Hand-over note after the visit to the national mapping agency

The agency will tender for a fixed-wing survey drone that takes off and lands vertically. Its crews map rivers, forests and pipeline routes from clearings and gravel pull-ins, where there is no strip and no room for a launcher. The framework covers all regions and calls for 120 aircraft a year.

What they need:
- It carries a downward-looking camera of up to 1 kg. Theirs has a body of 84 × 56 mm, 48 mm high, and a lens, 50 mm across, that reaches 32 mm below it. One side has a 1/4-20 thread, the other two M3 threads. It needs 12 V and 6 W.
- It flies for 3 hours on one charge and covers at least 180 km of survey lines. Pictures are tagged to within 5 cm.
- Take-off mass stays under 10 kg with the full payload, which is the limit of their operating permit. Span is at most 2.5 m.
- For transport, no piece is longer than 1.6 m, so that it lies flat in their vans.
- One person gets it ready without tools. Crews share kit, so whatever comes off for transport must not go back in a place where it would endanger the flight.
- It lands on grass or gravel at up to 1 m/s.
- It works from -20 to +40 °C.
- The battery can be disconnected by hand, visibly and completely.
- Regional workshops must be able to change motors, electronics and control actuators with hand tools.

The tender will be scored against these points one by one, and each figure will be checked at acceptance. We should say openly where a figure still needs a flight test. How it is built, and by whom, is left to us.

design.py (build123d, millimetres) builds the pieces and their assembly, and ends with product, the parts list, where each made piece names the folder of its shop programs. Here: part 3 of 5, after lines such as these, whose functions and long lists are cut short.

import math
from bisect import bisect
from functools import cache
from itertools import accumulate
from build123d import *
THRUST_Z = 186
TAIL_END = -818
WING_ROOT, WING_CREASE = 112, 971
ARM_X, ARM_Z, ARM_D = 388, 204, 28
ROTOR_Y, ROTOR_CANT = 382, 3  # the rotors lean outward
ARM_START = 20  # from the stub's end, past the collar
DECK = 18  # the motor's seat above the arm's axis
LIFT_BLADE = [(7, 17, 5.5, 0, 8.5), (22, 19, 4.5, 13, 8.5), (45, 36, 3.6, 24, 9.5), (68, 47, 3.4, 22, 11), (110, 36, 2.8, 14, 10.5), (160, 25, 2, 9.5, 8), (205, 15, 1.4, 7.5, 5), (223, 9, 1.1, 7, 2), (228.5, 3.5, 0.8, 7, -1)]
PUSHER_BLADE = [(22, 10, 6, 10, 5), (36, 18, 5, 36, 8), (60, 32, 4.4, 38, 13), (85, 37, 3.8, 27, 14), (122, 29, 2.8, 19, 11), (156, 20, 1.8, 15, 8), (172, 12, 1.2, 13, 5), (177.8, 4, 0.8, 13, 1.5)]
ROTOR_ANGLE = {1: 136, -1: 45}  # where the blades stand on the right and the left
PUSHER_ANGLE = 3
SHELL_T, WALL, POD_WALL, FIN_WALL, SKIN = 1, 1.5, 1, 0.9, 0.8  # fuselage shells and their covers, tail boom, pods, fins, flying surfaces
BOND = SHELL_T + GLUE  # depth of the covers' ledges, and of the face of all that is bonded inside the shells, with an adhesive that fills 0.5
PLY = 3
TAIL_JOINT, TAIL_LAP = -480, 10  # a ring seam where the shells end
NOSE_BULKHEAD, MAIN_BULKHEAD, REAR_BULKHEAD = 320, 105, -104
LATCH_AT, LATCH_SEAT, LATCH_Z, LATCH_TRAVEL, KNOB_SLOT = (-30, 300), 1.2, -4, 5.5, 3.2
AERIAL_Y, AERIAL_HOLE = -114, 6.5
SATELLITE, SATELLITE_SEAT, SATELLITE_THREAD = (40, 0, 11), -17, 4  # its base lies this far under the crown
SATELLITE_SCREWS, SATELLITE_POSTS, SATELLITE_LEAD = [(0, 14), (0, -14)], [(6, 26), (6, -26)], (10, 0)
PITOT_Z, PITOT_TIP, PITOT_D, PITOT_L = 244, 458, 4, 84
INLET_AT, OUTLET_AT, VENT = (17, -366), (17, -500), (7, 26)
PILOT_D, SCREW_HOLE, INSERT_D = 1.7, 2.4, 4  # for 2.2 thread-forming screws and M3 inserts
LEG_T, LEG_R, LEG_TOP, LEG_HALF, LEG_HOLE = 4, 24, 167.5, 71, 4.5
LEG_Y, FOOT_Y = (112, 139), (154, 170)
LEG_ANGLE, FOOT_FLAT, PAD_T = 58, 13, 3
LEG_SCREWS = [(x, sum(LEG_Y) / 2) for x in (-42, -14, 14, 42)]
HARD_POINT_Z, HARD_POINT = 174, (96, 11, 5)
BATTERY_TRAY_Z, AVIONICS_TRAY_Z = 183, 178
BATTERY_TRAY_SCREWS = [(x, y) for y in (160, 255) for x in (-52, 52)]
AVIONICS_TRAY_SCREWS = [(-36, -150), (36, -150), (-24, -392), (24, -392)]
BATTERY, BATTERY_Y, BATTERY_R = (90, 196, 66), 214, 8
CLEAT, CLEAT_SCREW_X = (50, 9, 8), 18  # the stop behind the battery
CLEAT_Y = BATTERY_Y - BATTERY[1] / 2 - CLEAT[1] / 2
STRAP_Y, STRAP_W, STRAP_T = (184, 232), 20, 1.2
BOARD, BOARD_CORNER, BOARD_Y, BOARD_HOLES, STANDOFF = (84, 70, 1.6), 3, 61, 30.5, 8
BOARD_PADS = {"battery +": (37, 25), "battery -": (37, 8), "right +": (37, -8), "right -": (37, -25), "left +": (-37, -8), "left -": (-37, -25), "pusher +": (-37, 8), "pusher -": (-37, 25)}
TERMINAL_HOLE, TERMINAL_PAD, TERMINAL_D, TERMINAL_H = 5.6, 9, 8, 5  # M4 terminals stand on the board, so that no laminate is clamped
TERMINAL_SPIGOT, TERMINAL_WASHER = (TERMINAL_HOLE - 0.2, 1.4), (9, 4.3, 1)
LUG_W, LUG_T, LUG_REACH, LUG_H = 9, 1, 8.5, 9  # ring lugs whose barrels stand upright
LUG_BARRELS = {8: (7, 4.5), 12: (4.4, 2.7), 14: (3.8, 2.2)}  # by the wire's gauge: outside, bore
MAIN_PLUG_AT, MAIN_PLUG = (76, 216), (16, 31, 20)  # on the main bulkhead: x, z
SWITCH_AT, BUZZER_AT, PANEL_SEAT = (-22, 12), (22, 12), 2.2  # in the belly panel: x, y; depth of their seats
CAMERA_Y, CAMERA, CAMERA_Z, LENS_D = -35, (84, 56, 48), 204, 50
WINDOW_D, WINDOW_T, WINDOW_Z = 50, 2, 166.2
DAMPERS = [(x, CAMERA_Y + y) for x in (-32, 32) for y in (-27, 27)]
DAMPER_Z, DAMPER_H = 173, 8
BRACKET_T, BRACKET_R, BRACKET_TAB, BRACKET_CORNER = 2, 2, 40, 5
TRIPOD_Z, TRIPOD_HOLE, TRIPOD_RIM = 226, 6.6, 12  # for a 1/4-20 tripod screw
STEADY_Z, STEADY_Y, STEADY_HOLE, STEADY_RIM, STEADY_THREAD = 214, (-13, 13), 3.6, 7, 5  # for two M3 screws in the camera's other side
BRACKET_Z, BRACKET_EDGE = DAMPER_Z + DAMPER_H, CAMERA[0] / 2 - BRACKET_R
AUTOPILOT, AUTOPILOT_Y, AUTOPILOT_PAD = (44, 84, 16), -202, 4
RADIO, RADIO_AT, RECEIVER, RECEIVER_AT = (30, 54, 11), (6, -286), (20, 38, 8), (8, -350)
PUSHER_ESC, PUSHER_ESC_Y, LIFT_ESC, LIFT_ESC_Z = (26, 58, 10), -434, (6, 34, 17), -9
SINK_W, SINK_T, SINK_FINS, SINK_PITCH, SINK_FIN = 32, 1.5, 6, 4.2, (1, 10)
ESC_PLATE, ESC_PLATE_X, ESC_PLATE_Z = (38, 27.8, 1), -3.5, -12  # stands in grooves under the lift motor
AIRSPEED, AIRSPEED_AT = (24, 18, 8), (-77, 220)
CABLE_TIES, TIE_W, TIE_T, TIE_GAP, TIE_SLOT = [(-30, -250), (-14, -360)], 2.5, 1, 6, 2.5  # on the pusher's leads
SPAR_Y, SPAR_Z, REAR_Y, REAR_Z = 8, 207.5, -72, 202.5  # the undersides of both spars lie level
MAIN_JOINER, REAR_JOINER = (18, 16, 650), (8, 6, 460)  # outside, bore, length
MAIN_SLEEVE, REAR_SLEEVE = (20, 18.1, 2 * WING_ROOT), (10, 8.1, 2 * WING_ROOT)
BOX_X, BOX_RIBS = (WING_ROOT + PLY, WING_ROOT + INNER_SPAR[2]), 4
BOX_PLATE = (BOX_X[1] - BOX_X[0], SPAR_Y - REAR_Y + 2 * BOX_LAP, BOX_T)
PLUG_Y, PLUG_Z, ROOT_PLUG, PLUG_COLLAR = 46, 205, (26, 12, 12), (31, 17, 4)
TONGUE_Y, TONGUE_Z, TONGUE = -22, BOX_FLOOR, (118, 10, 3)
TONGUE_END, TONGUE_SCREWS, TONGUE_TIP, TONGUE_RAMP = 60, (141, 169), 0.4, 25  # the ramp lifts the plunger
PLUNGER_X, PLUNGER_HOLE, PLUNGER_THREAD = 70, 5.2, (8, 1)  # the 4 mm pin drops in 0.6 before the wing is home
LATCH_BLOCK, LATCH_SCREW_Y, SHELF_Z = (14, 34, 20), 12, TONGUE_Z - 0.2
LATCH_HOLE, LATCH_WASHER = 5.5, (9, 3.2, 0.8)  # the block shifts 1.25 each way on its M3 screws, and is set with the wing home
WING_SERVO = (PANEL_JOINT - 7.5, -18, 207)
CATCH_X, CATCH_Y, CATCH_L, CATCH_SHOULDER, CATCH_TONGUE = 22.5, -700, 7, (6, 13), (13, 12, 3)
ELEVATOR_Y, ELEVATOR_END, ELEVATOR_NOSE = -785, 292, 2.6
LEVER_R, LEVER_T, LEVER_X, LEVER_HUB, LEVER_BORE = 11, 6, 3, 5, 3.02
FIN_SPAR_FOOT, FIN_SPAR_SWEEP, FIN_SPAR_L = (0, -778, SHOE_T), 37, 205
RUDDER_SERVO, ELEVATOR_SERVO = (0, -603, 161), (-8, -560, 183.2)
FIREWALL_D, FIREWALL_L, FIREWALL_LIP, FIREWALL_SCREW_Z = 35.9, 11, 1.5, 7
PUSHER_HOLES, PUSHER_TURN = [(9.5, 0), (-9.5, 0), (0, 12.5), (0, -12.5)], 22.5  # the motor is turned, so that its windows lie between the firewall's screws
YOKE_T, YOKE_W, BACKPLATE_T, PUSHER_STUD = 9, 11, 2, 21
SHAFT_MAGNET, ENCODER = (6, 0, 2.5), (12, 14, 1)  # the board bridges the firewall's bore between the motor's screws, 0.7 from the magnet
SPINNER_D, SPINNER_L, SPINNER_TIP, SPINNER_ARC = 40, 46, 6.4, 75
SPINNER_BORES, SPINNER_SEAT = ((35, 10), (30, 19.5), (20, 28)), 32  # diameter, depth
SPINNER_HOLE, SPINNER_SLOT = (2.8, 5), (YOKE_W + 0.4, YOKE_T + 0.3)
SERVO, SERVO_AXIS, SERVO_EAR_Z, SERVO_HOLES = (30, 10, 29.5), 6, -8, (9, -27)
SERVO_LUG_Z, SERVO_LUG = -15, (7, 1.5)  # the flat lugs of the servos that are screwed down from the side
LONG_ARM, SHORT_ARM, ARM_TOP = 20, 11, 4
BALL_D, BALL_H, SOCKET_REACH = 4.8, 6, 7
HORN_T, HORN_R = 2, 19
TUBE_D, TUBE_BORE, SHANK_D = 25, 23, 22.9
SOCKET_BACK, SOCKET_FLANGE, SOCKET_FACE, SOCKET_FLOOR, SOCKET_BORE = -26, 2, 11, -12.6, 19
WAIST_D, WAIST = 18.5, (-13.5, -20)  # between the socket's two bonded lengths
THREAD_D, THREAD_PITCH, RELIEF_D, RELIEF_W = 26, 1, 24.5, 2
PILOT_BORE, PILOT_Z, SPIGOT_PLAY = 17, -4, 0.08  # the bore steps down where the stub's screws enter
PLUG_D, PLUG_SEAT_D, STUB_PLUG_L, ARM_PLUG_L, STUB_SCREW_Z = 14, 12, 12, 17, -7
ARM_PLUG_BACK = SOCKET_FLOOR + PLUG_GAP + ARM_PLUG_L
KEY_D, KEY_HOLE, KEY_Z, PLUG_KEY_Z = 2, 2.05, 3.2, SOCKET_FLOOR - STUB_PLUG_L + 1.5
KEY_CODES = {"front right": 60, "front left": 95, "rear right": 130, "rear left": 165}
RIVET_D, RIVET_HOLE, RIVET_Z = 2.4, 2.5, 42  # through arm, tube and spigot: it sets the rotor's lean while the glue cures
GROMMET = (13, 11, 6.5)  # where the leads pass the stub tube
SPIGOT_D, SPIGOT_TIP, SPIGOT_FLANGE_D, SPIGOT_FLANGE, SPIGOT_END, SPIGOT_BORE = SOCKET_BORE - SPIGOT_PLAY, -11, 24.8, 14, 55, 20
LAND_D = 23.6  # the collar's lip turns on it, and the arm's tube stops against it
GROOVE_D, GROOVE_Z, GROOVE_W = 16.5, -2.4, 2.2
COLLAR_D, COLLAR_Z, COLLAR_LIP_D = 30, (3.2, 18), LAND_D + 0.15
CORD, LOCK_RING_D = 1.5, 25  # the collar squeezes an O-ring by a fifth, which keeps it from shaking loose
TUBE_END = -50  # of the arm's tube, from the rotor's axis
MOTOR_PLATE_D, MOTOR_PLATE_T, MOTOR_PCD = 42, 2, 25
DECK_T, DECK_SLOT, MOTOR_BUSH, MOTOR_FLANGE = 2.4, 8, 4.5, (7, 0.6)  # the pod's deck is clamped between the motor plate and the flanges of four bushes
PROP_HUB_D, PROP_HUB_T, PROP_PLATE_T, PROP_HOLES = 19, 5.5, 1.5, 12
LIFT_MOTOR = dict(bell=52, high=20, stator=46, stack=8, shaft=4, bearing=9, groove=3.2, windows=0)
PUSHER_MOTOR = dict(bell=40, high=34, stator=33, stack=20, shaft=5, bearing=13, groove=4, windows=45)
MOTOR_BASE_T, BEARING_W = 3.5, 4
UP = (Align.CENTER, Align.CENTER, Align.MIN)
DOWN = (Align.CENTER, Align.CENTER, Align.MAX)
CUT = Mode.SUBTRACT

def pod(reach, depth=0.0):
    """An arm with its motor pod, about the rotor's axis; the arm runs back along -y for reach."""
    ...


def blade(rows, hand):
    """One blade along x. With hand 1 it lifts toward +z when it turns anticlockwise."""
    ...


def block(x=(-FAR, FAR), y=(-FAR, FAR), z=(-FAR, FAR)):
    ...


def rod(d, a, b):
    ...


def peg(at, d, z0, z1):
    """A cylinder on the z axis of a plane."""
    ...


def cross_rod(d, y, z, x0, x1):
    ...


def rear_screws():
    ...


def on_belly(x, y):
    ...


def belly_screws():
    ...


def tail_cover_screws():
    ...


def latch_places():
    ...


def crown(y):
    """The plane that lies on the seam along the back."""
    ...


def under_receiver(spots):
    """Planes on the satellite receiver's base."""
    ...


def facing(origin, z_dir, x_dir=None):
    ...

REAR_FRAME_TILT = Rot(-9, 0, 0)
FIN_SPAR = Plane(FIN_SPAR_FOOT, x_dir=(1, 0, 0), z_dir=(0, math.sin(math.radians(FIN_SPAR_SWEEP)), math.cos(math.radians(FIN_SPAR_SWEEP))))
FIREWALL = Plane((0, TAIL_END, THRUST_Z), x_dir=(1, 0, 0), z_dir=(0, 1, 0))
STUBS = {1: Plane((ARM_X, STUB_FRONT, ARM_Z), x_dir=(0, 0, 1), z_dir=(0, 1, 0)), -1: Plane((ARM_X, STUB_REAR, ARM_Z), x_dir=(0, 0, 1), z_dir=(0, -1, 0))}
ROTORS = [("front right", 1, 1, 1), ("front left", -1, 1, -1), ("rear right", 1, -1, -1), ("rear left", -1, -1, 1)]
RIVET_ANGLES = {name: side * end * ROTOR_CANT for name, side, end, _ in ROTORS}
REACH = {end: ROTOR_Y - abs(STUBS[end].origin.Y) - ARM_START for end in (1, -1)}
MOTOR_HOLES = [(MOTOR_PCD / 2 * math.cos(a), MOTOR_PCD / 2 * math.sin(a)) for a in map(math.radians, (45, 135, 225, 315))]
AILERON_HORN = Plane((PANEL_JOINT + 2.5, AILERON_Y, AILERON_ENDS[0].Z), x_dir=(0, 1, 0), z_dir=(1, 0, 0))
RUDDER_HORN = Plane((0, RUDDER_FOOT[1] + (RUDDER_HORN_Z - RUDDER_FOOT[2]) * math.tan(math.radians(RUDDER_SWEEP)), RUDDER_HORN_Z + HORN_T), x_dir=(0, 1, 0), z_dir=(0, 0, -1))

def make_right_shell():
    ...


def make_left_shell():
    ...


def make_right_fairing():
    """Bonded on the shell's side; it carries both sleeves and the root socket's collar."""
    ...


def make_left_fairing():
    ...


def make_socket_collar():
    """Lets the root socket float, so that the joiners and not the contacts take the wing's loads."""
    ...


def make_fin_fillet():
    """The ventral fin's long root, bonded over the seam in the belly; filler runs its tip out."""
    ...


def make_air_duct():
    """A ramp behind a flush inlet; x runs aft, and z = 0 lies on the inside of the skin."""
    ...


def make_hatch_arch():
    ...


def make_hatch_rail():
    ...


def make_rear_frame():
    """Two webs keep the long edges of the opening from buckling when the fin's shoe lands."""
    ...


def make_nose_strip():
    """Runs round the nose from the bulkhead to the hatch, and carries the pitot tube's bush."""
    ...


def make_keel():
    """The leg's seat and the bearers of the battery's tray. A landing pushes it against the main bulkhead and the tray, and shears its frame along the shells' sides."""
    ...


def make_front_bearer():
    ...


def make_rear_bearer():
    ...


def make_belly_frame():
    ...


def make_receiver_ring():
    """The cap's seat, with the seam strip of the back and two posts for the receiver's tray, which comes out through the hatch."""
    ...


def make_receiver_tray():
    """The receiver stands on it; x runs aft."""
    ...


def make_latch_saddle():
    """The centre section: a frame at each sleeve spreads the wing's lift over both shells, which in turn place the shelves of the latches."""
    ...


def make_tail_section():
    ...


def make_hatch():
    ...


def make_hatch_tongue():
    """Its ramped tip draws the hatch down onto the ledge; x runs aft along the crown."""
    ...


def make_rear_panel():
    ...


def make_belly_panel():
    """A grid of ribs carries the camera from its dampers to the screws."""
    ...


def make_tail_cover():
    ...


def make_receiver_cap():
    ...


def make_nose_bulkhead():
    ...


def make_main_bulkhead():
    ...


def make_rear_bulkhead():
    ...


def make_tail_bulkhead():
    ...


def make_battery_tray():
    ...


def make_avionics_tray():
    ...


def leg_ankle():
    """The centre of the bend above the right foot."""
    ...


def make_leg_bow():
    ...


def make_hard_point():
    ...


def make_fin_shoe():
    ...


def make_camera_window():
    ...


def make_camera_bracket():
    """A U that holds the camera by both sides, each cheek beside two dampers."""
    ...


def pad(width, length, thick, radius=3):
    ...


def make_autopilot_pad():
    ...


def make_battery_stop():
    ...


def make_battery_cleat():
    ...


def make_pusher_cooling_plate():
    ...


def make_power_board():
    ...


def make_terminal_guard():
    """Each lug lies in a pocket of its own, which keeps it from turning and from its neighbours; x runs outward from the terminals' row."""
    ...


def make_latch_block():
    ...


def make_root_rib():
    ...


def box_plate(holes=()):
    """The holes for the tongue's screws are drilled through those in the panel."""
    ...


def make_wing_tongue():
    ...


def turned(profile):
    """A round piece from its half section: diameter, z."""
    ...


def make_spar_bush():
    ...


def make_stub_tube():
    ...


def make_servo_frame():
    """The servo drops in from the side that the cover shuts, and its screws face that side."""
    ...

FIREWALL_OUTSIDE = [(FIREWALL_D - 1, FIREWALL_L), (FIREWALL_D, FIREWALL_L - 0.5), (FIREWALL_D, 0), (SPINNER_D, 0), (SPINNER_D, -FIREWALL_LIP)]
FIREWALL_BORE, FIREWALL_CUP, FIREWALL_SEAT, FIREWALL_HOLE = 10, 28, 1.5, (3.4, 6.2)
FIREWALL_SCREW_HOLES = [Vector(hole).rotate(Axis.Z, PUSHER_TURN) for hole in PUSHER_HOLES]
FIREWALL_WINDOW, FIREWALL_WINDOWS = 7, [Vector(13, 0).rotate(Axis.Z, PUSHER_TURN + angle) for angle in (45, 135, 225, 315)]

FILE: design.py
def make_firewall():
    with BuildPart() as firewall:
        add(turned([*FIREWALL_OUTSIDE, (FIREWALL_BORE, -FIREWALL_LIP), (FIREWALL_BORE, FIREWALL_SEAT), (FIREWALL_CUP, FIREWALL_SEAT), (FIREWALL_CUP, FIREWALL_L)]))
        with Locations(*(at + (0, 0, FIREWALL_L) for at in FIREWALL_SCREW_HOLES)):
            CounterBoreHole(FIREWALL_HOLE[0] / 2, FIREWALL_HOLE[1] / 2, FIREWALL_L - FIREWALL_SEAT)
        with Locations(*FIREWALL_WINDOWS):
            Hole(FIREWALL_WINDOW / 2)
        with Locations((0, 0, FIREWALL_SCREW_Z)):
            with PolarLocations(FIREWALL_D / 2, 4, 45):
                Cylinder(1.5, FIREWALL_D - FIREWALL_CUP + 2, rotation=(0, 90, 0), mode=CUT)
    return firewall.part


def make_spinner():
    with BuildPart() as spinner:
        with BuildSketch(Plane.XZ):
            with BuildLine():
                RadiusArc((SPINNER_TIP / 2, SPINNER_L), (SPINNER_D / 2, 0), SPINNER_ARC)
                Polyline((SPINNER_D / 2, 0), (0, 0), (0, SPINNER_L), (SPINNER_TIP / 2, SPINNER_L))
            make_face()
        revolve(axis=Axis.Z)
        for d, depth in SPINNER_BORES:
            Cylinder(d / 2, depth, align=UP, mode=CUT)
        with Locations((0, 0, SPINNER_L)):
            CounterBoreHole(SPINNER_HOLE[0] / 2, SPINNER_HOLE[1] / 2, SPINNER_L - SPINNER_SEAT)
        Box(2 * SPINNER_D, *SPINNER_SLOT, align=UP, mode=CUT)  # keys it on the propeller's yoke, so that its screw carries no torque
    return spinner.part


# ======== Arms ========
def arm(reach):
    """Motor, plate and controller lift out of the pod together. The motor draws its air in through the four holes below, past the controller."""
    (length, _, thick), under = ESC_PLATE, DECK - MOTOR_PLATE_T - DECK_T
    along, rivet = Plane((0, 0, 0), x_dir=(1, 0, 0), z_dir=(0, 1, 0)), RIVET_Z - ARM_START - reach
    guides = [block((ESC_PLATE_X - 1.3, ESC_PLATE_X + thick + 1.3), (way * (LIFT_ESC[1] / 2 + 0.3), way * (length / 2 + 1.5))) for way in (1, -1)]
    with BuildPart() as shell:
        add(pod(reach) & block(z=(-30, DECK)))
        add((pod(100, POD_WALL) & block((-40, 40), (TUBE_END, 80), (-30, under))).cut(*guides), mode=CUT)
        add(peg(along, TUBE_D + 0.2, -reach - 1, TUBE_END + 0.5), mode=CUT)
        add(peg(along, ARM_D - 2 * FIN_WALL, rivet + 10, TUBE_END - 35), mode=CUT)  # between its two bonded lengths
        add(rod(RIVET_HOLE, (0, rivet, TUBE_BORE / 2), (0, rivet, ARM_D / 2 + 1)), mode=CUT)
        with Locations((0, 0, DECK)):
            Cylinder(MOTOR_PLATE_D / 2 + 0.15, MOTOR_PLATE_T, align=DOWN, mode=CUT)
        with BuildSketch(Plane.XY.offset(under)):
            RectangleRounded(DECK_SLOT, length + 0.8, 1)
            RectangleRounded(35, DECK_SLOT, 3)
            with Locations(*MOTOR_HOLES):
                Circle(MOTOR_BUSH / 2 + 0.1)
        extrude(amount=DECK_T, mode=CUT)
        add(block((ESC_PLATE_X - 0.15, ESC_PLATE_X + thick + 0.15), (-length / 2 - 0.2, length / 2 + 0.2), (ESC_PLATE_Z, DECK)), mode=CUT)
        add([rod(MOTOR_FLANGE[0] + 0.4, (x, y, -20), (x, y, under)) for x, y in MOTOR_HOLES], mode=CUT)  # the driver's way to the motor's screws
    return shell.part


def make_front_arm():
    return arm(REACH[1])


def make_rear_arm():
    return arm(REACH[-1])


def make_motor_plate():
    with BuildPart() as plate:
        with BuildSketch():
            Circle(MOTOR_PLATE_D / 2)
            Circle(5, mode=CUT)
            with Locations(*MOTOR_HOLES):
                Circle(1.7, mode=CUT)
            with PolarLocations(14, 4):  # leads and cooling air
                SlotOverall(10, 7, rotation=90, mode=CUT)
        extrude(amount=MOTOR_PLATE_T)
    return plate.part


def make_propeller_plate():
    with BuildPart() as plate:
        with BuildSketch():
            Circle(PROP_HUB_D / 2)
            with Locations((PROP_HOLES / 2, 0), (-PROP_HOLES / 2, 0)):
                Circle(1.6, mode=CUT)
        extrude(amount=PROP_PLATE_T)
    return plate.part


def make_arm_cooling_plate():
    return pad(*ESC_PLATE, 1)


SOCKET_OUTSIDE = [(THREAD_D - 1.4, SOCKET_FACE), (THREAD_D, SOCKET_FACE - 0.7), (THREAD_D, SOCKET_FLANGE + RELIEF_W), (RELIEF_D, SOCKET_FLANGE + RELIEF_W), (RELIEF_D, SOCKET_FLANGE),
                  (ARM_D, SOCKET_FLANGE), (ARM_D, 0), (SHANK_D, 0), (SHANK_D, WAIST[0]), (WAIST_D, WAIST[0]), (WAIST_D, WAIST[1]), (SHANK_D, WAIST[1]),
                  (SHANK_D, SOCKET_BACK + 0.5), (SHANK_D - 1, SOCKET_BACK)]
SOCKET_INSIDE = [(SOCKET_BORE + 1.2, SOCKET_FACE), (SOCKET_BORE, SOCKET_FACE - 1.5), (SOCKET_BORE, PILOT_Z), (PILOT_BORE, PILOT_Z - 1), (PILOT_BORE, SOCKET_FLOOR),
                 (PLUG_D + 0.1, SOCKET_FLOOR), (PLUG_D + 0.1, SOCKET_FLOOR - STUB_PLUG_L), (PLUG_SEAT_D, SOCKET_FLOOR - STUB_PLUG_L), (PLUG_SEAT_D, SOCKET_BACK)]
KEY_SLOT_W, KEY_SLOT_Z = KEY_D + 0.1, SOCKET_FLANGE + 0.05


def radial_hole(d, z, angle=0):
    return rod(d, (0, 0, z), (ARM_D, 0, z)).rotate(Axis.Z, angle)


def arm_socket(name):
    with BuildPart() as socket:
        add(turned(SOCKET_OUTSIDE + SOCKET_INSIDE[::-1]))
        add([block((5, 15), (-KEY_SLOT_W / 2, KEY_SLOT_W / 2), (KEY_SLOT_Z, SOCKET_FACE + 1)).rotate(Axis.Z, angle) for angle in (0, KEY_CODES[name])], mode=CUT)
        add(radial_hole(KEY_HOLE, PLUG_KEY_Z), mode=CUT)
        with Locations((0, 0, STUB_SCREW_Z)):
            Cylinder(1.25, ARM_D, rotation=(90, 0, 0), mode=CUT)
        add(radial_hole(2.5, STUB_SCREW_Z), mode=CUT)
    return socket.part


def make_front_right_socket():
    return arm_socket("front right")


def make_front_left_socket():
    return arm_socket("front left")


def make_rear_right_socket():
    return arm_socket("rear right")


def make_rear_left_socket():
    return arm_socket("rear left")


SPIGOT_OUTSIDE = [(PILOT_BORE - 1, SPIGOT_TIP), (PILOT_BORE - SPIGOT_PLAY, SPIGOT_TIP + 1), (PILOT_BORE - SPIGOT_PLAY, PILOT_Z - 0.5), (SPIGOT_D, PILOT_Z + 0.5),
                  (SPIGOT_D, GROOVE_Z), (GROOVE_D, GROOVE_Z), (GROOVE_D, GROOVE_Z + GROOVE_W), (SPIGOT_D, GROOVE_Z + GROOVE_W), (SPIGOT_D, SOCKET_FACE),
                  (SPIGOT_FLANGE_D, SOCKET_FACE), (SPIGOT_FLANGE_D, SPIGOT_FLANGE), (LAND_D, SPIGOT_FLANGE), (LAND_D, ARM_START), (SHANK_D, ARM_START), (SHANK_D, SPIGOT_END - 0.5), (SHANK_D - 1, SPIGOT_END)]
SPIGOT_INSIDE = [(SPIGOT_BORE, SPIGOT_END), (SPIGOT_BORE, SOCKET_FACE + 2), (PLUG_SEAT_D, SOCKET_FACE - 0.4), (PLUG_SEAT_D, ARM_PLUG_BACK), (PLUG_D + 0.1, ARM_PLUG_BACK), (PLUG_D + 0.1, SPIGOT_TIP)]


def arm_spigot(name):
    with BuildPart() as spigot:
        add(turned(SPIGOT_OUTSIDE + SPIGOT_INSIDE))
        add([radial_hole(KEY_HOLE, KEY_Z), radial_hole(KEY_HOLE, KEY_Z, KEY_CODES[name]), radial_hole(RIVET_HOLE, RIVET_Z, RIVET_ANGLES[name])], mode=CUT)
    return spigot.part


def make_front_right_spigot():
    return arm_spigot("front right")


def make_front_left_spigot():
    return arm_spigot("front left")


def make_rear_right_spigot():
    return arm_spigot("rear right")


def make_rear_left_spigot():
    return arm_spigot("rear left")


def arm_tube(reach):
    """The rivet's hole is drilled through the one in the arm."""
    with BuildPart() as piece:
        add(tube(TUBE_D, TUBE_BORE, reach + TUBE_END))
        add(radial_hole(RIVET_HOLE, RIVET_Z - ARM_START), mode=CUT)
    return piece.part


COLLAR_OUTSIDE = [(COLLAR_D - 1, COLLAR_Z[0]), (COLLAR_D, COLLAR_Z[0] + 0.5), (COLLAR_D, COLLAR_Z[1] - 0.5), (COLLAR_D - 1, COLLAR_Z[1])]
COLLAR_INSIDE = [(COLLAR_LIP_D, COLLAR_Z[1]), (COLLAR_LIP_D, SPIGOT_FLANGE), (THREAD_D + 0.4, SPIGOT_FLANGE), (THREAD_D + 0.4, SOCKET_FACE), (THREAD_D, SOCKET_FACE), (THREAD_D, COLLAR_Z[0])]


def make_arm_collar():
    return turned(COLLAR_OUTSIDE + COLLAR_INSIDE)


# ======== Bought: drives ========
def motor_base(motor, holes):
    tube = motor["high"] - 3.8
    with BuildPart() as base:
        with BuildSketch():
            Circle(motor["bell"] / 2 - 1)
            with PolarLocations(motor["bell"] * 0.34, 4, motor["windows"]):
                Circle(motor["bell"] * 0.095, mode=CUT)
        extrude(amount=MOTOR_BASE_T)
        Cylinder(motor["bearing"] / 2 + 1.4, tube, align=UP)
        Cylinder(motor["bearing"] / 2 - 0.7, tube, align=UP, mode=CUT)
        Cylinder(motor["bearing"] / 2, 1.5 + BEARING_W, align=UP, mode=CUT)
        with Locations((0, 0, tube)):
            Cylinder(motor["bearing"] / 2, BEARING_W, align=DOWN, mode=CUT)
        with Locations(*holes):
            Cylinder(1.5, MOTOR_BASE_T, align=UP, mode=CUT)
    return base.part


def motor_windings(motor):
    with BuildPart() as stator:
        with Locations((0, 0, motor["high"] / 2)):
            Cylinder(motor["stator"] / 2, motor["stack"])
            Cylinder(motor["stator"] / 2 - 1.5, motor["high"] - 9)
            Cylinder(motor["bearing"] / 2 + 1.4, motor["high"], mode=CUT)
            with PolarLocations(motor["stator"] * 0.43, 12, 15):
                Box(motor["stator"] * 0.3, 1.6, motor["high"], mode=CUT)
    return stator.part


def motor_bell(motor):
    radius, high, gap = motor["bell"] / 2, motor["high"], motor["stator"] / 2 + 0.3
    with BuildPart() as bell:
        with BuildSketch(Plane.XY.offset(MOTOR_BASE_T + 0.5)):
            Circle(radius)
            Circle(radius - 1.2, mode=CUT)
        extrude(amount=high - MOTOR_BASE_T - 2)
        with BuildSketch(Plane.XY.offset(high - 3)):
            Circle(radius)
            with PolarLocations(radius * 0.68, 6, 30):
                RectangleRounded(radius * 0.34, radius * 0.4, radius * 0.12, mode=CUT)
        extrude(amount=2)
        chamfer(bell.edges().group_by(Axis.Z)[-1].sort_by(SortBy.LENGTH)[-1], 0.8)
        with Locations((0, 0, high / 2)):
            with PolarLocations((gap + radius - 0.6) / 2, 14):  # magnets
                Box(radius - 0.6 - gap, radius * 0.28, motor["stack"])
        with Locations((0, 0, high)):
            Cylinder(9, 3.6, align=DOWN)
            Cylinder(motor["shaft"] / 2 - 0.02, high - 0.2, align=DOWN)
        with BuildSketch(Plane.XY.offset(0.8)):
            Circle(motor["shaft"])
            Circle(motor["groove"] / 2, mode=CUT)
        extrude(amount=0.7, mode=CUT)
    return bell.part


def make_lift_bell():
    with BuildPart() as bell:
        add(motor_bell(LIFT_MOTOR))
        with Locations((0, 0, LIFT_MOTOR["high"])):
            Cylinder(LIFT_MOTOR["shaft"] / 2 - 0.02, 4, align=UP)
            with Locations((PROP_HOLES / 2, 0), (-PROP_HOLES / 2, 0)):
                Hole(1.5, 3.6)
    return bell.part


def make_pusher_bell():
    with BuildPart() as bell:
        add(motor_bell(PUSHER_MOTOR))
        with Locations((0, 0, PUSHER_MOTOR["high"])):
            Cylinder(3, PUSHER_STUD, align=UP)
        with Locations((0, 0, PUSHER_MOTOR["high"] + PUSHER_STUD)):
            Hole(1.25, 9)
    return bell.part


def tube(outside, bore, length):
    with BuildPart() as piece:
        with BuildSketch():
            Circle(outside / 2)
            if bore:
                Circle(bore / 2, mode=CUT)
        extrude(amount=length)
    return piece.part


def motor_bearing(motor):
    with BuildPart() as bearing:
        add(tube(motor["bearing"], motor["shaft"], BEARING_W))
        with BuildSketch(Plane.XY, Plane.XY.offset(BEARING_W - 0.3)):
            Circle(motor["bearing"] / 2 - 0.7)
            Circle(motor["shaft"] / 2 + 0.7, mode=CUT)
        extrude(amount=0.3, mode=CUT)
    return bearing.part


def motor_circlip(motor):
    with BuildPart() as clip:
        with BuildSketch():
            Circle(motor["groove"] * 1.1)
            Circle(motor["groove"] / 2, mode=CUT)
            Rectangle(10, motor["groove"] * 0.8, align=(Align.MIN, Align.CENTER), mode=CUT)
        extrude(amount=0.6)
    return clip.part


def lift_propeller(hand):
    one = blade(LIFT_BLADE, hand).moved(Pos(0, 0, PROP_HUB_T / 2 + 0.3))
    with BuildPart() as propeller:
        Cylinder(PROP_HUB_D / 2 + 1.5, PROP_HUB_T, align=UP)
        add([one, one.rotate(Axis.Z, 180)])
        with Locations((0, 0, PROP_HUB_T)):
            Cylinder(PROP_HUB_D / 2 + 1, 2, align=UP, mode=CUT)
        Hole(LIFT_MOTOR["shaft"] / 2)
        with Locations((PROP_HOLES / 2, 0), (-PROP_HOLES / 2, 0)):
            Hole(1.6)
    return propeller.part


def make_pusher_propeller():
    one = blade(PUSHER_BLADE, 1).rotate(Axis.X, 180).moved(Pos(0, 0, BACKPLATE_T + YOKE_T / 2))
    with BuildPart() as propeller:
        Cylinder(SPINNER_D / 2, BACKPLATE_T, align=UP)
        with BuildSketch(Plane.XY.offset(BACKPLATE_T)):
            SlotOverall(56, YOKE_W)
        extrude(amount=YOKE_T)
        add([one, one.rotate(Axis.Z, 180)])
        with Locations(*((x, 0, BACKPLATE_T + YOKE_T) for x in (-23, 23))):  # heads of the blade pins
            Cylinder(2.5, 1.5, align=UP)
        Hole(3.03)
    return propeller.part


def servo_case(lugs, width, thick):
    """With a pair of lugs that stand on a plane."""
    length = SERVO[0]
    with BuildPart() as case:
        with Locations((SERVO_AXIS - length / 2, 0, 0)):
            Box(*SERVO, align=DOWN)
        fillet(case.edges().filter_by(Axis.Z), 1)
        with BuildSketch(lugs):
            with Locations((SERVO_AXIS - length / 2, 0)):
                RectangleRounded(SERVO_HOLES[0] - SERVO_HOLES[1] + 6, width, 1.5)
            with Locations(*((x, 0) for x in SERVO_HOLES)):
                Circle(1.2, mode=CUT)
        extrude(amount=thick)
        Cylinder(4, 1, align=UP)
        with Locations((0, 0, 1)):
            Hole(2.03, 7)
    return case.part


def make_servo_case():
    return servo_case(Plane((0, SERVO_LUG[1] / 2, SERVO_LUG_Z), x_dir=(1, 0, 0), z_dir=(0, -1, 0)), *SERVO_LUG)


def make_elevator_servo_case():
    return servo_case(Plane.XY.offset(SERVO_EAR_Z), SERVO[1] - 2, 2)


def servo_output(reach):
    """The splined shaft with its arm along x."""
    with BuildPart() as output:
        with BuildSketch(Plane.XY.offset(ARM_TOP)):
            with BuildLine():
                Line((0, 3.5), (reach, 2.5))
                ThreePointArc((reach, 2.5), (reach + 2.5, 0), (reach, -2.5))
                Line((reach, -2.5), (0, -3.5))
                ThreePointArc((0, -3.5), (-3.5, 0), (0, 3.5))
            make_face()
            with Locations((reach, 0)):
                Circle(1, mode=CUT)
        extrude(amount=2.5, dir=(0, 0, -1))
        with Locations((0, 0, ARM_TOP)):
            Cylinder(2, ARM_TOP + 5.9, align=DOWN)
    return output.part


def make_link_ball():
    with BuildPart() as ball:
        Sphere(BALL_D / 2)
        Cylinder(1.55, BALL_H)
        Hole(1.03)
    return ball.part


def make_link_socket():
    with BuildPart() as socket:
        Cylinder(3.7, 2.4)
        add([Solid.make_cone(1.1, 2.4, 4, Plane((3, 0, 0), z_dir=(1, 0, 0))), rod(4.8, (SOCKET_REACH, 0, 0), (16, 0, 0))])
        Sphere(BALL_D / 2 + 0.03, mode=CUT)
        add(rod(3.05, (SOCKET_REACH, 0, 0), (17, 0, 0)), mode=CUT)
    return socket.part


# ======== Bought: supply and avionics ========
def unit(size, radius=2):
    """A boxed or shrink-wrapped module."""
    with BuildPart() as box:
        Box(*size, align=UP)
        fillet(box.edges().filter_by(Axis.Y), radius)
    return box.part


def make_autopilot():
    with BuildPart() as pilot:
        add(pad(*AUTOPILOT, 4))
        with Locations((0, 0, AUTOPILOT[2])):
            Box(38, 38, 12, align=UP)  # the damped sensor block
            with GridLocations(13, 60, 3, 2):  # sockets
                Box(10, 5, 4, align=DOWN, mode=CUT)
    return pilot.part


def make_satellite_receiver():
    with BuildPart() as receiver:
        add(tube(*SATELLITE))
        with Locations(*SATELLITE_SCREWS):
            Cylinder(1.5, SATELLITE_THREAD, align=UP, mode=CUT)
    return receiver.part


def make_airspeed_sensor():
    with BuildPart() as sensor:
        Box(*AIRSPEED, align=UP)
        with Locations((-4, 0, AIRSPEED[2]), (4, 0, AIRSPEED[2])):
            Cylinder(1.1, 5, align=UP)
    return sensor.part


def make_pitot_tube():
    with BuildPart() as pitot:
        Cylinder(PITOT_D / 2, PITOT_L, align=DOWN)
        fillet(pitot.edges().group_by(Axis.Z)[-1], 1.2)
        add([rod(2.2, (0, 0, 1 - PITOT_L), (0, 0, -PITOT_L - 7)), rod(2.2, (0, 0, 2.5 - PITOT_L), (0, 6, -PITOT_L - 5.5))])  # total and static pressure
        Hole(0.6, 30)
    return pitot.part


def make_safety_switch():
    with BuildPart() as switch:
        Cylinder(4, 12, align=DOWN)
        Cylinder(5.5, 1.5, align=UP)
        Cylinder(3, 4, align=UP)
    return switch.part


def make_pusher_encoder():
    """Reads the magnet on the shaft's end through its board, so that the blades can stop level."""
    with BuildPart() as encoder:
        add(pad(*ENCODER, 2))
        with Locations((0, 0, ENCODER[2])):
            Box(4, 5, 1.5, align=UP)
    return encoder.part


def make_pusher_nut():
    with BuildPart() as nut:
        add(hexagon(10, 6, 5.2))
        add(turned([(6, 5.2), (9.4, 5.2), (8, 7), (6, 7)]))
    return nut.part


def make_camera():
    with BuildPart() as camera:
        Box(*CAMERA, align=UP)
        fillet(camera.edges().filter_by(Axis.Z), 4)
        Cylinder(LENS_D / 2, 32, align=DOWN)
        with Locations((0, 0, -32)):
            Cylinder(LENS_D / 2 - 6, 2, align=UP, mode=CUT)
        add(rod(6.35, (CAMERA[0] / 2 - 7, 0, TRIPOD_Z - CAMERA_Z), (CAMERA[0], 0, TRIPOD_Z - CAMERA_Z)), mode=CUT)
        add([cross_rod(3, y, STEADY_Z - CAMERA_Z, -CAMERA[0], STEADY_THREAD - CAMERA[0] / 2) for y in STEADY_Y], mode=CUT)
    return camera.part


def make_damper():
    with BuildPart() as damper:
        Cylinder(4, DAMPER_H, align=UP)
        Cylinder(1.5, 4.5, align=DOWN)
        with Locations((0, 0, DAMPER_H)):
            Hole(1.5, 4.2)
    return damper.part


def make_strap():
    width, high = BATTERY[0], BATTERY[2] + PLY
    with BuildPart() as strap:
        with BuildSketch(Plane.XZ) as loop:
            Rectangle(width + 2 * STRAP_T, high + 2 * STRAP_T)
            fillet(loop.vertices().group_by(Axis.Y)[-1], BATTERY_R + STRAP_T)
            with BuildSketch(mode=CUT) as inside:
                Rectangle(width, high)
                fillet(inside.vertices().group_by(Axis.Y)[-1], BATTERY_R)
        extrude(amount=STRAP_W / 2, both=True)
    return strap.part


def make_cable_tie():
    """Round the tray's strip and two leads that lie on it."""
    with BuildPart() as tie:
        with BuildSketch(Plane.XZ):
            RectangleRounded(TIE_GAP + 2 * TIE_T, 2 * PLY + 2 * TIE_T, TIE_T)
            Rectangle(TIE_GAP, 2 * PLY, mode=CUT)
        extrude(amount=TIE_W / 2, both=True)
        with Locations((0, 0, PLY)):
            Box(4.5, 4.5, 3.5, align=UP)
    return tie.part


def connector(section, length, contacts, male):
    """One half of a plug, with its mating face at z = 0 and its body below. contacts: x, y, diameter."""
    with BuildPart() as half:
        with BuildSketch():
            if len(section) == 1:
                Circle(section[0] / 2)
            else:
                RectangleRounded(*section, 1)
        extrude(amount=-length)
        if len(section) == 1:  # a round insert is clocked by a keyway at its back
            add(block((PLUG_SEAT_D / 2 - 0.1, PLUG_D), (-KEY_SLOT_W / 2, KEY_SLOT_W / 2), (-length, 3.2 - length)), mode=CUT)
        for x, y, d in contacts:
            with Locations((x, y)):
                if male:
                    Cylinder(d / 2, 6, align=UP)
                else:
                    Hole(d / 2, 7)
    return half.part


ROOT_CONTACTS = [(x, 0, 4) for x in (-8.5, 8.5)] + [(x, y, 1) for x in (-3, 0, 3) for y in (-2.5, 2.5)]
ARM_CONTACTS = [(0, y, 3.5) for y in (-3.4, 3.4)] + [(-4.4, y, 1) for y in (-1.1, 1.1)]
MAIN_CONTACTS = [(0, y, 8) for y in (-7.5, 7.5)]


def ring_lug(gauge):
    """Its barrel stands upright beside the screw."""
    outside, bore = LUG_BARRELS[gauge]
    with BuildPart() as lug:
        with BuildSketch():
            SlotCenterPoint((LUG_REACH / 2, 0), (0, 0), LUG_W)
            Circle(2.15, mode=CUT)
        extrude(amount=LUG_T)
        with Locations((LUG_REACH, 0, LUG_T)):
            Cylinder(outside / 2, LUG_H - LUG_T, align=UP)
            Cylinder(bore / 2, LUG_H - LUG_T, align=UP, mode=CUT)
    return lug.part


def make_terminal_nut():
    """Its shoulder is soldered on the pad, and its spigot in the plated hole."""
    spigot, depth = TERMINAL_SPIGOT
    return turned([(4, TERMINAL_H), (TERMINAL_D, TERMINAL_H), (TERMINAL_D, 0), (spigot, 0), (spigot, -depth), (4, -depth)])


def make_aerial():
    return turned([(0, -7), (6, -7), (6, 0), (9, 0), (9, 3), (6, 6.5), (0, 7)])


def make_latch_case():
    with BuildPart() as case:
        add(block((-18, 6), (-4, 4), (LATCH_Z - 2.6, -LATCH_SEAT)))
        add([rod(3.1, (-16, 0, LATCH_Z), (7, 0, LATCH_Z)), block((-7.5, 1.3), (-1.3, 1.3), (LATCH_Z, 0))], mode=CUT)
    return case.part


def make_latch_bolt():
    with BuildPart() as bolt:
        add([rod(3, (-8, 0, LATCH_Z), (14, 0, LATCH_Z)), rod(2.4, (0, 0, LATCH_Z), (0, 0, 2.5))])
    return bolt.part


def make_plunger_body():
    with BuildPart() as body:
        Cylinder(4, 15, align=DOWN)
        chamfer(body.edges().group_by(Axis.Z)[0], 0.6)
        with BuildSketch():
            RegularPolygon(5, 6, major_radius=False)
        extrude(amount=5)
        Hole(2.03)
    return body.part


def make_plunger_pin():
    return turned([(0, -19), (3.4, -19), (4, -18.7), (4, 5.3), (11, 5.3), (12, 10), (18, 15.5), (17, 19), (9, 22), (0, 22.3)])


# ======== Bought: fasteners ========
def screw(d, length, head, high, form):
    """A screw with a "cap", "button" or "sunk" head; the shank points to -z."""
    shank = [(0, -length), (0.8 * d, -length), (d, 0.1 * d - length)]
    profiles = {"cap": [(d, 0), (head, 0), (head, 0.9 * high), (0.92 * head, high), (0, high)],
                "button": [(d, 0), (head, 0), (head, 0.2 * high), (0.82 * head, 0.62 * high), (0.45 * head, high), (0, high)],
                "sunk": [(d, (d - head) / 2), (head, 0), (0, 0)]}
    with BuildPart() as piece:
        add(turned(shank + profiles[form]))
        with BuildSketch(Plane.XY.offset(high)):
            RegularPolygon(0.33 * d, 6, major_radius=False)
        extrude(amount=-0.4 * d, mode=CUT)
    return piece.part


def cap_screw(d, length):
    return screw(d, length, {2: 3.8, 2.5: 4.5, 3: 5.5}[d], d, "cap")


def button_screw(d, length):
    return screw(d, length, 1.9 * d, 0.55 * d, "button")


def sunk_screw(d, length):
    return screw(d, length, 2.24 * d, 0, "sunk")


def set_screw(d, length=4):
    return turned([(0, 0), (d, 0), (d, 0.12 * d - length), (0.75 * d, -length), (0, -length)])


def make_tapping_screw():
    with BuildPart() as piece:
        add(turned([(0, -6.5), (0.4, -6.5), (2.2, -4.7), (2.2, 0), (4.2, 0), (4.2, 1), (2.8, 1.8), (0, 1.8)]))
        with Locations((0, 0, 1.8)):
            Box(2.2, 0.5, 0.9, align=DOWN, mode=CUT)
            Box(0.5, 2.2, 0.9, align=DOWN, mode=CUT)
    return piece.part


def make_eye_screw():
    with BuildPart() as eye:
        Cylinder(1.5, CATCH_L, align=DOWN)
        Cylinder(CATCH_SHOULDER[0] / 2, CATCH_SHOULDER[1], align=UP)
        with Locations((0, 0, CATCH_SHOULDER[1] + 4.4)):
            Torus(4.5, 0.9, rotation=(0, 90, 0))
    return eye.part


def flanged_bush(outside, bore, length, flange, thick):
    """The flange stands on z = 0."""
    return turned([(bore, -length), (outside, -length), (outside, 0), (flange, 0), (flange, thick), (bore, thick)])


def dowel(d, length):
    return turned([(0, 0), (0.8 * d, 0), (d, 0.17 * d), (d, length - 0.17 * d), (0.8 * d, length), (0, length)])


def make_blind_rivet():
    """As set, through arm, tube and spigot."""
    back = (SPIGOT_BORE - ARM_D) / 2 - 0.1
    return turned([(0, back - 2.4), (2.6, back - 2.4), (3.4, back - 1), (RIVET_D, back), (RIVET_D, 0), (5, 0), (5, 0.3), (3.2, 0.8), (1.4, 0.9), (1.4, 0.2), (0, 0.2)])


def make_insert():
    return turned([(3, 0), (INSERT_D, 0), (INSERT_D, -4), (3, -4)])


def hexagon(flats, bore, high):
    with BuildPart() as piece:
        with BuildSketch():
            RegularPolygon(flats / 2, 6, major_radius=False)
            Circle(bore / 2, mode=CUT)
        extrude(amount=high)
    return piece.part


HEXAGON_STANDOFF_M = 3  # thread, major diameter
HEXAGON_STANDOFF_L = STANDOFF  # length
HEXAGON_STANDOFF_AF = 5.5  # width across flats
HEXAGON_STANDOFF_DEPTH = 4.0  # thread depth from each end; half of L where it runs right through


def make_hexagon_standoff_standoff():
    up = (Align.CENTER, Align.CENTER, Align.MIN)
    with BuildPart() as standoff:
        Cylinder(0.59 * HEXAGON_STANDOFF_AF, HEXAGON_STANDOFF_L, align=up)
        chamfer(standoff.edges().filter_by(GeomType.CIRCLE), 0.08 * HEXAGON_STANDOFF_AF)  # turned ends, which cut the hexagon's corners
        with BuildSketch():
            RegularPolygon(HEXAGON_STANDOFF_AF / 2, 6, major_radius=False, rotation=30)
        extrude(amount=HEXAGON_STANDOFF_L, mode=Mode.INTERSECT)
        with Locations((0, 0, 0), (0, 0, HEXAGON_STANDOFF_L - HEXAGON_STANDOFF_DEPTH)):
            Cylinder(HEXAGON_STANDOFF_M / 2, HEXAGON_STANDOFF_DEPTH, align=up, mode=Mode.SUBTRACT)  # threads, at their major diameter
    return standoff.part


def o_ring(bore):
    with BuildPart() as ring:
        Torus((bore + CORD) / 2, CORD / 2)
    return ring.part


# ======== Where things stand ========
X, Y, Z = Vector(1, 0, 0), Vector(0, 1, 0), Vector(0, 0, 1)
SIDES = (1, -1)
JOINTS = [facing((side * ARM_X, STUBS[end].origin.Y, ARM_Z), Y * end, Z) for _, side, end, _ in ROTORS]
AXES = [Pos(side * ARM_X, end * ROTOR_Y, ARM_Z) * Rot(0, side * ROTOR_CANT, 0) for _, side, end, _ in ROTORS]
PODS = [axis * Rot(0, 0, 90 - 90 * end) for axis, (_, _, end, _) in zip(AXES, ROTORS)]
MOTORS = [pod_place * Pos(0, 0, DECK) for pod_place in PODS]
BELLS = [axis * Pos(0, 0, DECK) * Rot(0, 0, ROTOR_ANGLE[side]) for axis, (_, side, _, _) in zip(AXES, ROTORS)]
PROPS = [bell * Pos(0, 0, LIFT_MOTOR["high"]) for bell in BELLS]
PUSHER = facing((0, TAIL_END - FIREWALL_LIP, THRUST_Z), -Y, X)
PUSHER_BASE, PUSHER_BELL = PUSHER * Rot(0, 0, -PUSHER_TURN), PUSHER * Rot(0, 0, PUSHER_ANGLE)
PUSHER_HUB = PUSHER_BELL * Pos(0, 0, PUSHER_MOTOR["high"])
LATCH_SCREWS = [(side * PLUNGER_X, TONGUE_Y + way * LATCH_SCREW_Y) for side in SIDES for way in SIDES]
BOARD_SCREWS = [(a * BOARD_HOLES / 2, BOARD_Y + b * BOARD_HOLES / 2) for a in SIDES for b in SIDES]
BOARD_Z = BATTERY_TRAY_Z + PLY + STANDOFF
TERMINALS = [facing((x, BOARD_Y + y, BOARD_Z + BOARD[2]), Z, X * x) for x, y in BOARD_PADS.values()]
LUGS = [at * Pos(0, 0, TERMINAL_H) for at in TERMINALS]  # the battery's two, the wings' four, the pusher's two
GUARDS = [facing((side * BOARD_PADS["battery +"][0], BOARD_Y, BOARD_Z + BOARD[2]), Z, X * side) for side in SIDES]
CLEAT_SCREWS = [facing((side * CLEAT_SCREW_X, CLEAT_Y, BATTERY_TRAY_Z), -Z) for side in SIDES]
DECK_Z = AVIONICS_TRAY_Z + PLY
ARM_NAMES = [name for name, *_ in ROTORS]
RIVETS = [at * Rot(0, 0, RIVET_ANGLES[name]) * facing((ARM_D / 2, 0, RIVET_Z), X) for at, name in zip(JOINTS, ARM_NAMES)]
CODE_KEYS = [at * Rot(0, 0, KEY_CODES[name]) * facing((PLUG_D / 2 + 0.1, 0, KEY_Z), X) for at, name in zip(JOINTS, ARM_NAMES)]
MOTOR_BUSHES = [at * facing((x, y, -MOTOR_PLATE_T - DECK_T), -Z) for at in MOTORS for x, y in MOTOR_HOLES]
LIFT_ESC_X = ESC_PLATE_X + ESC_PLATE[2] + LIFT_ESC[0] / 2
PHASE_WAY = Plane(FIREWALL.location * Pos(FIREWALL_WINDOWS[0]))
ENCODER_PLACE = FIREWALL.location * Rot(0, 0, PUSHER_TURN) * Pos(0, 0, FIREWALL_SEAT)
SATELLITE_PLACE, SATELLITE_LEAD_PLACE = under_receiver([(0, 0), SATELLITE_LEAD])

BOX_RIB_X = [BOX_X[0] + PLY / 2 + k * (BOX_PLATE[0] - PLY) / (BOX_RIBS - 1) for k in range(BOX_RIBS)]
GROMMET_X = ARM_D / 2 - GROMMET[2] / 2  # from the stub's axis

# Control runs: surface; the servo's output, its axis, the way its case's short end and its arm point; arm's length; the ball on the horn and its screw's axis
WING_BALL = AILERON_HORN.from_local_coords((0, -HORN_R, -BALL_H / 2))
CONTROLS = [
    *((f"{name} aileron", Vector(side * WING_SERVO[0], *WING_SERVO[1:]), X * side, Y, -Z, LONG_ARM, Vector(side * WING_BALL.X, WING_BALL.Y, WING_BALL.Z), -X * side) for name, side in (("right", 1), ("left", -1))),
    ("rudder", Vector(RUDDER_SERVO), -Z, -Y, -X, LONG_ARM, RUDDER_HORN.from_local_coords((0, -HORN_R, HORN_T + BALL_H / 2)), -Z),
    ("elevator", Vector(ELEVATOR_SERVO), -X, -Y, Z, SHORT_ARM, Vector(LEVER_X - BALL_H / 2, ELEVATOR_Y, THRUST_Z + LEVER_R), -X),
]
SERVOS = [facing(at, axis, short) for _, at, axis, short, *_ in CONTROLS]
FRAMES = [SERVOS[0], *(servo * Pos(sum(SERVO_HOLES), 0, 0) * Rot(0, 0, 180) for servo in SERVOS[1:])]
SERVO_SCREWS = [*(at * Pos(x, -SERVO_LUG[1] / 2, SERVO_LUG_Z) * Rot(90, 0, 0) for at in FRAMES[:3] for x in SERVO_HOLES), *(SERVOS[3] * Pos(x, 0, SERVO_EAR_Z + 2) for x in SERVO_HOLES)]
OUTPUTS = [facing(at, axis, arm_way) for _, at, axis, _, arm_way, *_ in CONTROLS]
# The two ends of each pushrod: the ball's centre and axis
LINKS = [((at + arm_way * reach + axis * (ARM_TOP + BALL_H / 2), axis), (ball, ball_axis)) for _, at, axis, _, arm_way, reach, ball, ball_axis in CONTROLS]
PUSHRODS = [round((b - a).length - 2 * SOCKET_REACH - 1) for (a, _), (b, _) in LINKS]


def socket_place(end, other):
    way = (other[0] - end[0]).normalized()
    return facing(end[0], end[1] - way * end[1].dot(way), way)


def pushrod_place(k):
    (a, _), (b, _) = LINKS[k]
    way = (b - a).normalized()
    return facing((a + b) / 2 - way * PUSHRODS[k] / 2, way)


def across(y):
    """For a bulkhead whose front face lies at y."""
    return Plane.XZ.offset(-y).location


def spanwise(x, y, z):
    """For a tube that starts at x and runs outboard, on both sides."""
    return [facing((side * x, y, z), X * side, Y) for side in SIDES]


def sunk(places, depth):
    return [at.offset(-depth).location for at in places]


if __name__ == "__main__":
    insert, tapping = make_insert(), make_tapping_screw()
    nose_bulkhead_place, main_front = across(NOSE_BULKHEAD + PLY), MAIN_BULKHEAD + PLY / 2
    root_rib, tongue, bush, stub_tube, latch_block = make_root_rib(), make_wing_tongue(), make_spar_bush(), make_stub_tube(), make_latch_block()
    front_arm, rear_arm, collar = make_front_arm(), make_rear_arm(), make_arm_collar()
    motor_plate, prop_plate, cooling_plate, frame = make_motor_plate(), make_propeller_plate(), make_arm_cooling_plate(), make_servo_frame()
    lift_base, lift_windings, lift_bell = motor_base(LIFT_MOTOR, MOTOR_HOLES), motor_windings(LIFT_MOTOR), make_lift_bell()
    anticlockwise, clockwise = lift_propeller(1), lift_propeller(-1)
    servo, long_arm, ball, link_socket = make_servo_case(), servo_output(LONG_ARM), make_link_ball(), make_link_socket()
    lower_plate = box_plate(TONGUE_SCREWS)
    foot_x = leg_ankle().X + FOOT_FLAT / 2

    def copies(part, places):
        return [place * part for place in places]

    assembly = Compound(children=[
        Location() * make_right_shell(),  # Right shell-1
        Location() * make_left_shell(),  # Left shell-1
        Location() * make_right_fairing(),  # Right fairing-1
        Location() * make_left_fairing(),  # Left fairing-1
        Location() * make_fin_fillet(),  # Fin fillet-1
        Location() * make_nose_strip(),  # Nose strip-1
        *copies(make_air_duct(), sunk([on_belly(side * INLET_AT[0], INLET_AT[1]) for side in SIDES], BOND + 0.1)),  # Air duct
        Location() * make_keel(),  # Keel-1
        Location() * make_front_bearer(),  # Front bearer-1
        Location() * make_rear_bearer(),  # Rear bearer-1
        Location() * make_belly_frame(),  # Belly frame-1
        Location() * make_hatch_arch(),  # Hatch arch-1
        Location() * make_hatch_rail(),  # Hatch rail-1
        REAR_FRAME_TILT.inverse() * make_rear_frame(),  # Rear frame-1
        Location() * make_receiver_ring(),  # Receiver ring-1
        Location() * make_tail_section(),  # Tail section-1
        nose_bulkhead_place * make_nose_bulkhead(),  # Nose bulkhead-1
        across(main_front) * make_main_bulkhead(),  # Main bulkhead-1
        across(REAR_BULKHEAD + PLY / 2) * make_rear_bulkhead(),  # Rear bulkhead-1
        across(TAIL_JOINT + PLY / 2) * make_tail_bulkhead(),  # Tail bulkhead-1
        Location() * make_hatch(),  # Hatch-1
        Location() * make_hatch_tongue(),  # Hatch tongue-1
        *copies(make_latch_case(), sunk(latch_places(), 0)),  # Hatch latch case
        *copies(make_latch_bolt(), sunk(latch_places(), 0)),  # Hatch latch bolt
        Location() * make_rear_panel(),  # Rear panel-1
        *copies(tapping, sunk(rear_screws(), 0.2)),  # Rear panel screw
        Location() * make_tail_cover(),  # Tail cover-1
        *copies(tapping, sunk(tail_cover_screws(), 0.2)),  # Tail cover screw
        Location() * make_belly_panel(),  # Belly panel-1
        *copies(insert, sunk(belly_screws(), BOND + 0.2)),  # Belly insert
        *copies(button_screw(3, 6), sunk(belly_screws(), 0.2)),  # Belly screw
        Location() * make_receiver_cap(),  # Receiver cap-1
        SATELLITE_PLACE.location * make_satellite_receiver(),  # Satellite receiver-1
        SATELLITE_PLACE.offset(-PLY).location * make_receiver_tray(),  # Receiver tray-1
        *copies(button_screw(3, 6), [at * Rot(180, 0, 0) for at in sunk(under_receiver(SATELLITE_SCREWS), PLY)]),  # Receiver screw
        *copies(insert, [at * Rot(180, 0, 0) for at in sunk(under_receiver(SATELLITE_POSTS), 0)]),  # Receiver insert
        *copies(button_screw(3, 8), [at * Rot(180, 0, 0) for at in sunk(under_receiver(SATELLITE_POSTS), PLY)]),  # Receiver tray screw
        crown(AERIAL_Y).location * make_aerial(),  # Aerial-1
        facing((0, PITOT_TIP, PITOT_Z), Y, X) * make_pitot_tube(),  # Pitot tube-1
        facing((AIRSPEED_AT[0], main_front, AIRSPEED_AT[1]), Y, X) * make_airspeed_sensor(),  # Airspeed sensor-1
        Location() * make_leg_bow(),  # Leg bow-1
        Pos(0, LEG_SCREWS[0][1], HARD_POINT_Z) * make_hard_point(),  # Hard point-1
        *copies(button_screw(4, 16), [facing((x, y, LEG_TOP - LEG_T), -Z) for x, y in LEG_SCREWS]),  # Leg screw
        *copies(turned([(0, 0), (10, 0), (8.4, -PAD_T), (0, -PAD_T)]), [Pos(side * foot_x, sum(FOOT_Y) / 2, PAD_T) for side in SIDES]),  # Foot
        Location() * make_fin_shoe(),  # Fin shoe-1
        FIN_SPAR.offset(3).location * tube(5, 3, FIN_SPAR_L - 5),  # Fin spar-1

        Pos(0, 0, BATTERY_TRAY_Z) * make_battery_tray(),  # Battery tray-1
        Pos(0, 0, AVIONICS_TRAY_Z) * make_avionics_tray(),  # Avionics tray-1
        *copies(insert, [*(Pos(x, y, BATTERY_TRAY_Z) for x, y in BATTERY_TRAY_SCREWS), *(Pos(x, y, AVIONICS_TRAY_Z) for x, y in AVIONICS_TRAY_SCREWS)]),  # Tray insert
        *copies(button_screw(3, 8), [*(Pos(x, y, BATTERY_TRAY_Z + PLY) for x, y in BATTERY_TRAY_SCREWS), *(Pos(x, y, DECK_Z) for x, y in AVIONICS_TRAY_SCREWS)]),  # Tray screw
        Pos(0, BATTERY_Y, BATTERY_TRAY_Z + PLY) * unit(BATTERY, BATTERY_R),  # Battery-1
        *copies(make_strap(), [Pos(0, y, BATTERY_TRAY_Z + (BATTERY[2] + PLY) / 2) for y in STRAP_Y]),  # Battery strap
        across(NOSE_BULKHEAD) * Pos(0, 215) * make_battery_stop(),  # Battery stop-1
        Pos(0, CLEAT_Y, BATTERY_TRAY_Z + PLY) * make_battery_cleat(),  # Battery cleat-1
        *copies(insert, [at * Pos(0, 0, -PLY) for at in CLEAT_SCREWS]),  # Cleat insert
        *copies(button_screw(3, 8), CLEAT_SCREWS),  # Cleat screw
        facing((MAIN_PLUG_AT[0], main_front + 2, MAIN_PLUG_AT[1]), Y, X) * connector(MAIN_PLUG[:2], MAIN_PLUG[2], MAIN_CONTACTS, True),  # Main plug-1
        facing((MAIN_PLUG_AT[0], main_front + 2, MAIN_PLUG_AT[1]), -Y, X) * connector(MAIN_PLUG[:2], MAIN_PLUG[2], MAIN_CONTACTS, False),  # Battery plug-1
        on_belly(*SWITCH_AT).offset(-PANEL_SEAT - 1.5).location * make_safety_switch(),  # Safety switch-1
        on_belly(*BUZZER_AT).offset(-PANEL_SEAT - 7).location * tube(14, 2, 7),  # Buzzer-1
        Pos(0, BOARD_Y, BOARD_Z) * make_power_board(),  # Power board-1
        *copies(make_hexagon_standoff_standoff(), [Pos(x, y, BOARD_Z - STANDOFF) for x, y in BOARD_SCREWS]),  # Board standoff
        *copies(button_screw(3, 6), [facing((x, y, BATTERY_TRAY_Z), -Z) for x, y in BOARD_SCREWS]),  # Standoff screw
        *copies(button_screw(3, 5), [Pos(x, y, BOARD_Z + BOARD[2]) for x, y in BOARD_SCREWS]),  # Board screw
        *copies(make_terminal_nut(), TERMINALS),  # Terminal nut
        *copies(make_terminal_guard(), GUARDS),  # Terminal guard
        *copies(ring_lug(8), LUGS[:2]),  # Ring lug
        *copies(ring_lug(12), LUGS[2:6]),  # Wing lug
        *copies(ring_lug(14), LUGS[6:]),  # Pusher lug
        *copies(tube(*TERMINAL_WASHER), [at * Pos(0, 0, LUG_T) for at in LUGS]),  # Terminal washer
        *copies(button_screw(4, 8), [at * Pos(0, 0, LUG_T + TERMINAL_WASHER[2]) for at in LUGS]),  # Terminal screw
        *copies(make_autopilot_pad(), [Pos(0, AUTOPILOT_Y + way * 32, DECK_Z) for way in SIDES]),  # Autopilot pad
        Pos(0, AUTOPILOT_Y, DECK_Z + AUTOPILOT_PAD) * make_autopilot(),  # Autopilot-1
        Pos(*RADIO_AT, DECK_Z) * unit(RADIO, 1),  # Telemetry radio-1
        Pos(*RECEIVER_AT, DECK_Z) * unit(RECEIVER, 1),  # Control receiver-1
        *copies(make_cable_tie(), [Pos(x, y, DECK_Z) for x, y in CABLE_TIES]),  # Cable tie
        facing((0, PUSHER_ESC_Y, DECK_Z), -Y, X) * make_pusher_cooling_plate(),  # Pusher cooling plate-1
        Pos(0, PUSHER_ESC_Y, DECK_Z + SINK_T) * unit(PUSHER_ESC),  # Pusher controller-1

        Pos(0, CAMERA_Y, WINDOW_Z) * make_camera_window(),  # Camera window-1
        *copies(insert, [Pos(x, y, DAMPER_Z) for x, y in DAMPERS]),  # Damper insert
        *copies(make_damper(), [Pos(x, y, DAMPER_Z) for x, y in DAMPERS]),  # Camera damper
        Pos(0, CAMERA_Y, BRACKET_Z) * make_camera_bracket(),  # Camera bracket-1
        *copies(button_screw(3, 5), [Pos(x, y, BRACKET_Z + BRACKET_T) for x, y in DAMPERS]),  # Damper screw
        Pos(0, CAMERA_Y, CAMERA_Z) * make_camera(),  # Camera-1
        facing((CAMERA[0] / 2 + BRACKET_T, CAMERA_Y, TRIPOD_Z), X) * screw(6.35, 7, 13, 4, "cap"),  # Camera screw-1
        *copies(button_screw(3, 6), [facing((-CAMERA[0] / 2 - BRACKET_T, CAMERA_Y + y, STEADY_Z), -X) for y in STEADY_Y]),  # Camera side screw

        facing((-WING_ROOT, SPAR_Y, SPAR_Z), X) * tube(*MAIN_SLEEVE),  # Main sleeve-1
        facing((-WING_ROOT, REAR_Y, REAR_Z), X) * tube(*REAR_SLEEVE),  # Rear sleeve-1
        Location() * make_latch_saddle(),  # Latch saddle-1
        facing((-MAIN_JOINER[2] / 2, SPAR_Y, SPAR_Z), X) * tube(*MAIN_JOINER),  # Main joiner-1
        facing((-REAR_JOINER[2] / 2, REAR_Y, REAR_Z), X) * tube(*REAR_JOINER),  # Rear joiner-1
        *copies(insert, [Pos(x, y, SHELF_Z) for x, y in LATCH_SCREWS]),  # Latch insert
        *copies(latch_block, [Pos(side * PLUNGER_X, TONGUE_Y, SHELF_Z) for side in SIDES]),  # Latch block
        *copies(tube(*LATCH_WASHER), [Pos(x, y, SHELF_Z + LATCH_BLOCK[2]) for x, y in LATCH_SCREWS]),  # Latch washer
        *copies(cap_screw(3, 25), [Pos(x, y, SHELF_Z + LATCH_BLOCK[2] + LATCH_WASHER[2]) for x, y in LATCH_SCREWS]),  # Latch screw
        *copies(make_plunger_body(), [Pos(side * PLUNGER_X, TONGUE_Y, SHELF_Z + LATCH_BLOCK[2]) for side in SIDES]),  # Wing plunger body
        *copies(make_plunger_pin(), [Pos(side * PLUNGER_X, TONGUE_Y, SHELF_Z + LATCH_BLOCK[2]) for side in SIDES]),  # Wing plunger pin
        *copies(make_socket_collar(), spanwise(WING_ROOT - PLUG_COLLAR[2], PLUG_Y, PLUG_Z)),  # Socket collar
        *copies(connector(ROOT_PLUG[:2], ROOT_PLUG[2], ROOT_CONTACTS, False), spanwise(WING_ROOT, PLUG_Y, PLUG_Z)),  # Root socket
        *copies(connector(ROOT_PLUG[:2], ROOT_PLUG[2], ROOT_CONTACTS, True), [at * Rot(180, 0, 0) for at in spanwise(WING_ROOT, PLUG_Y, PLUG_Z)]),  # Root plug
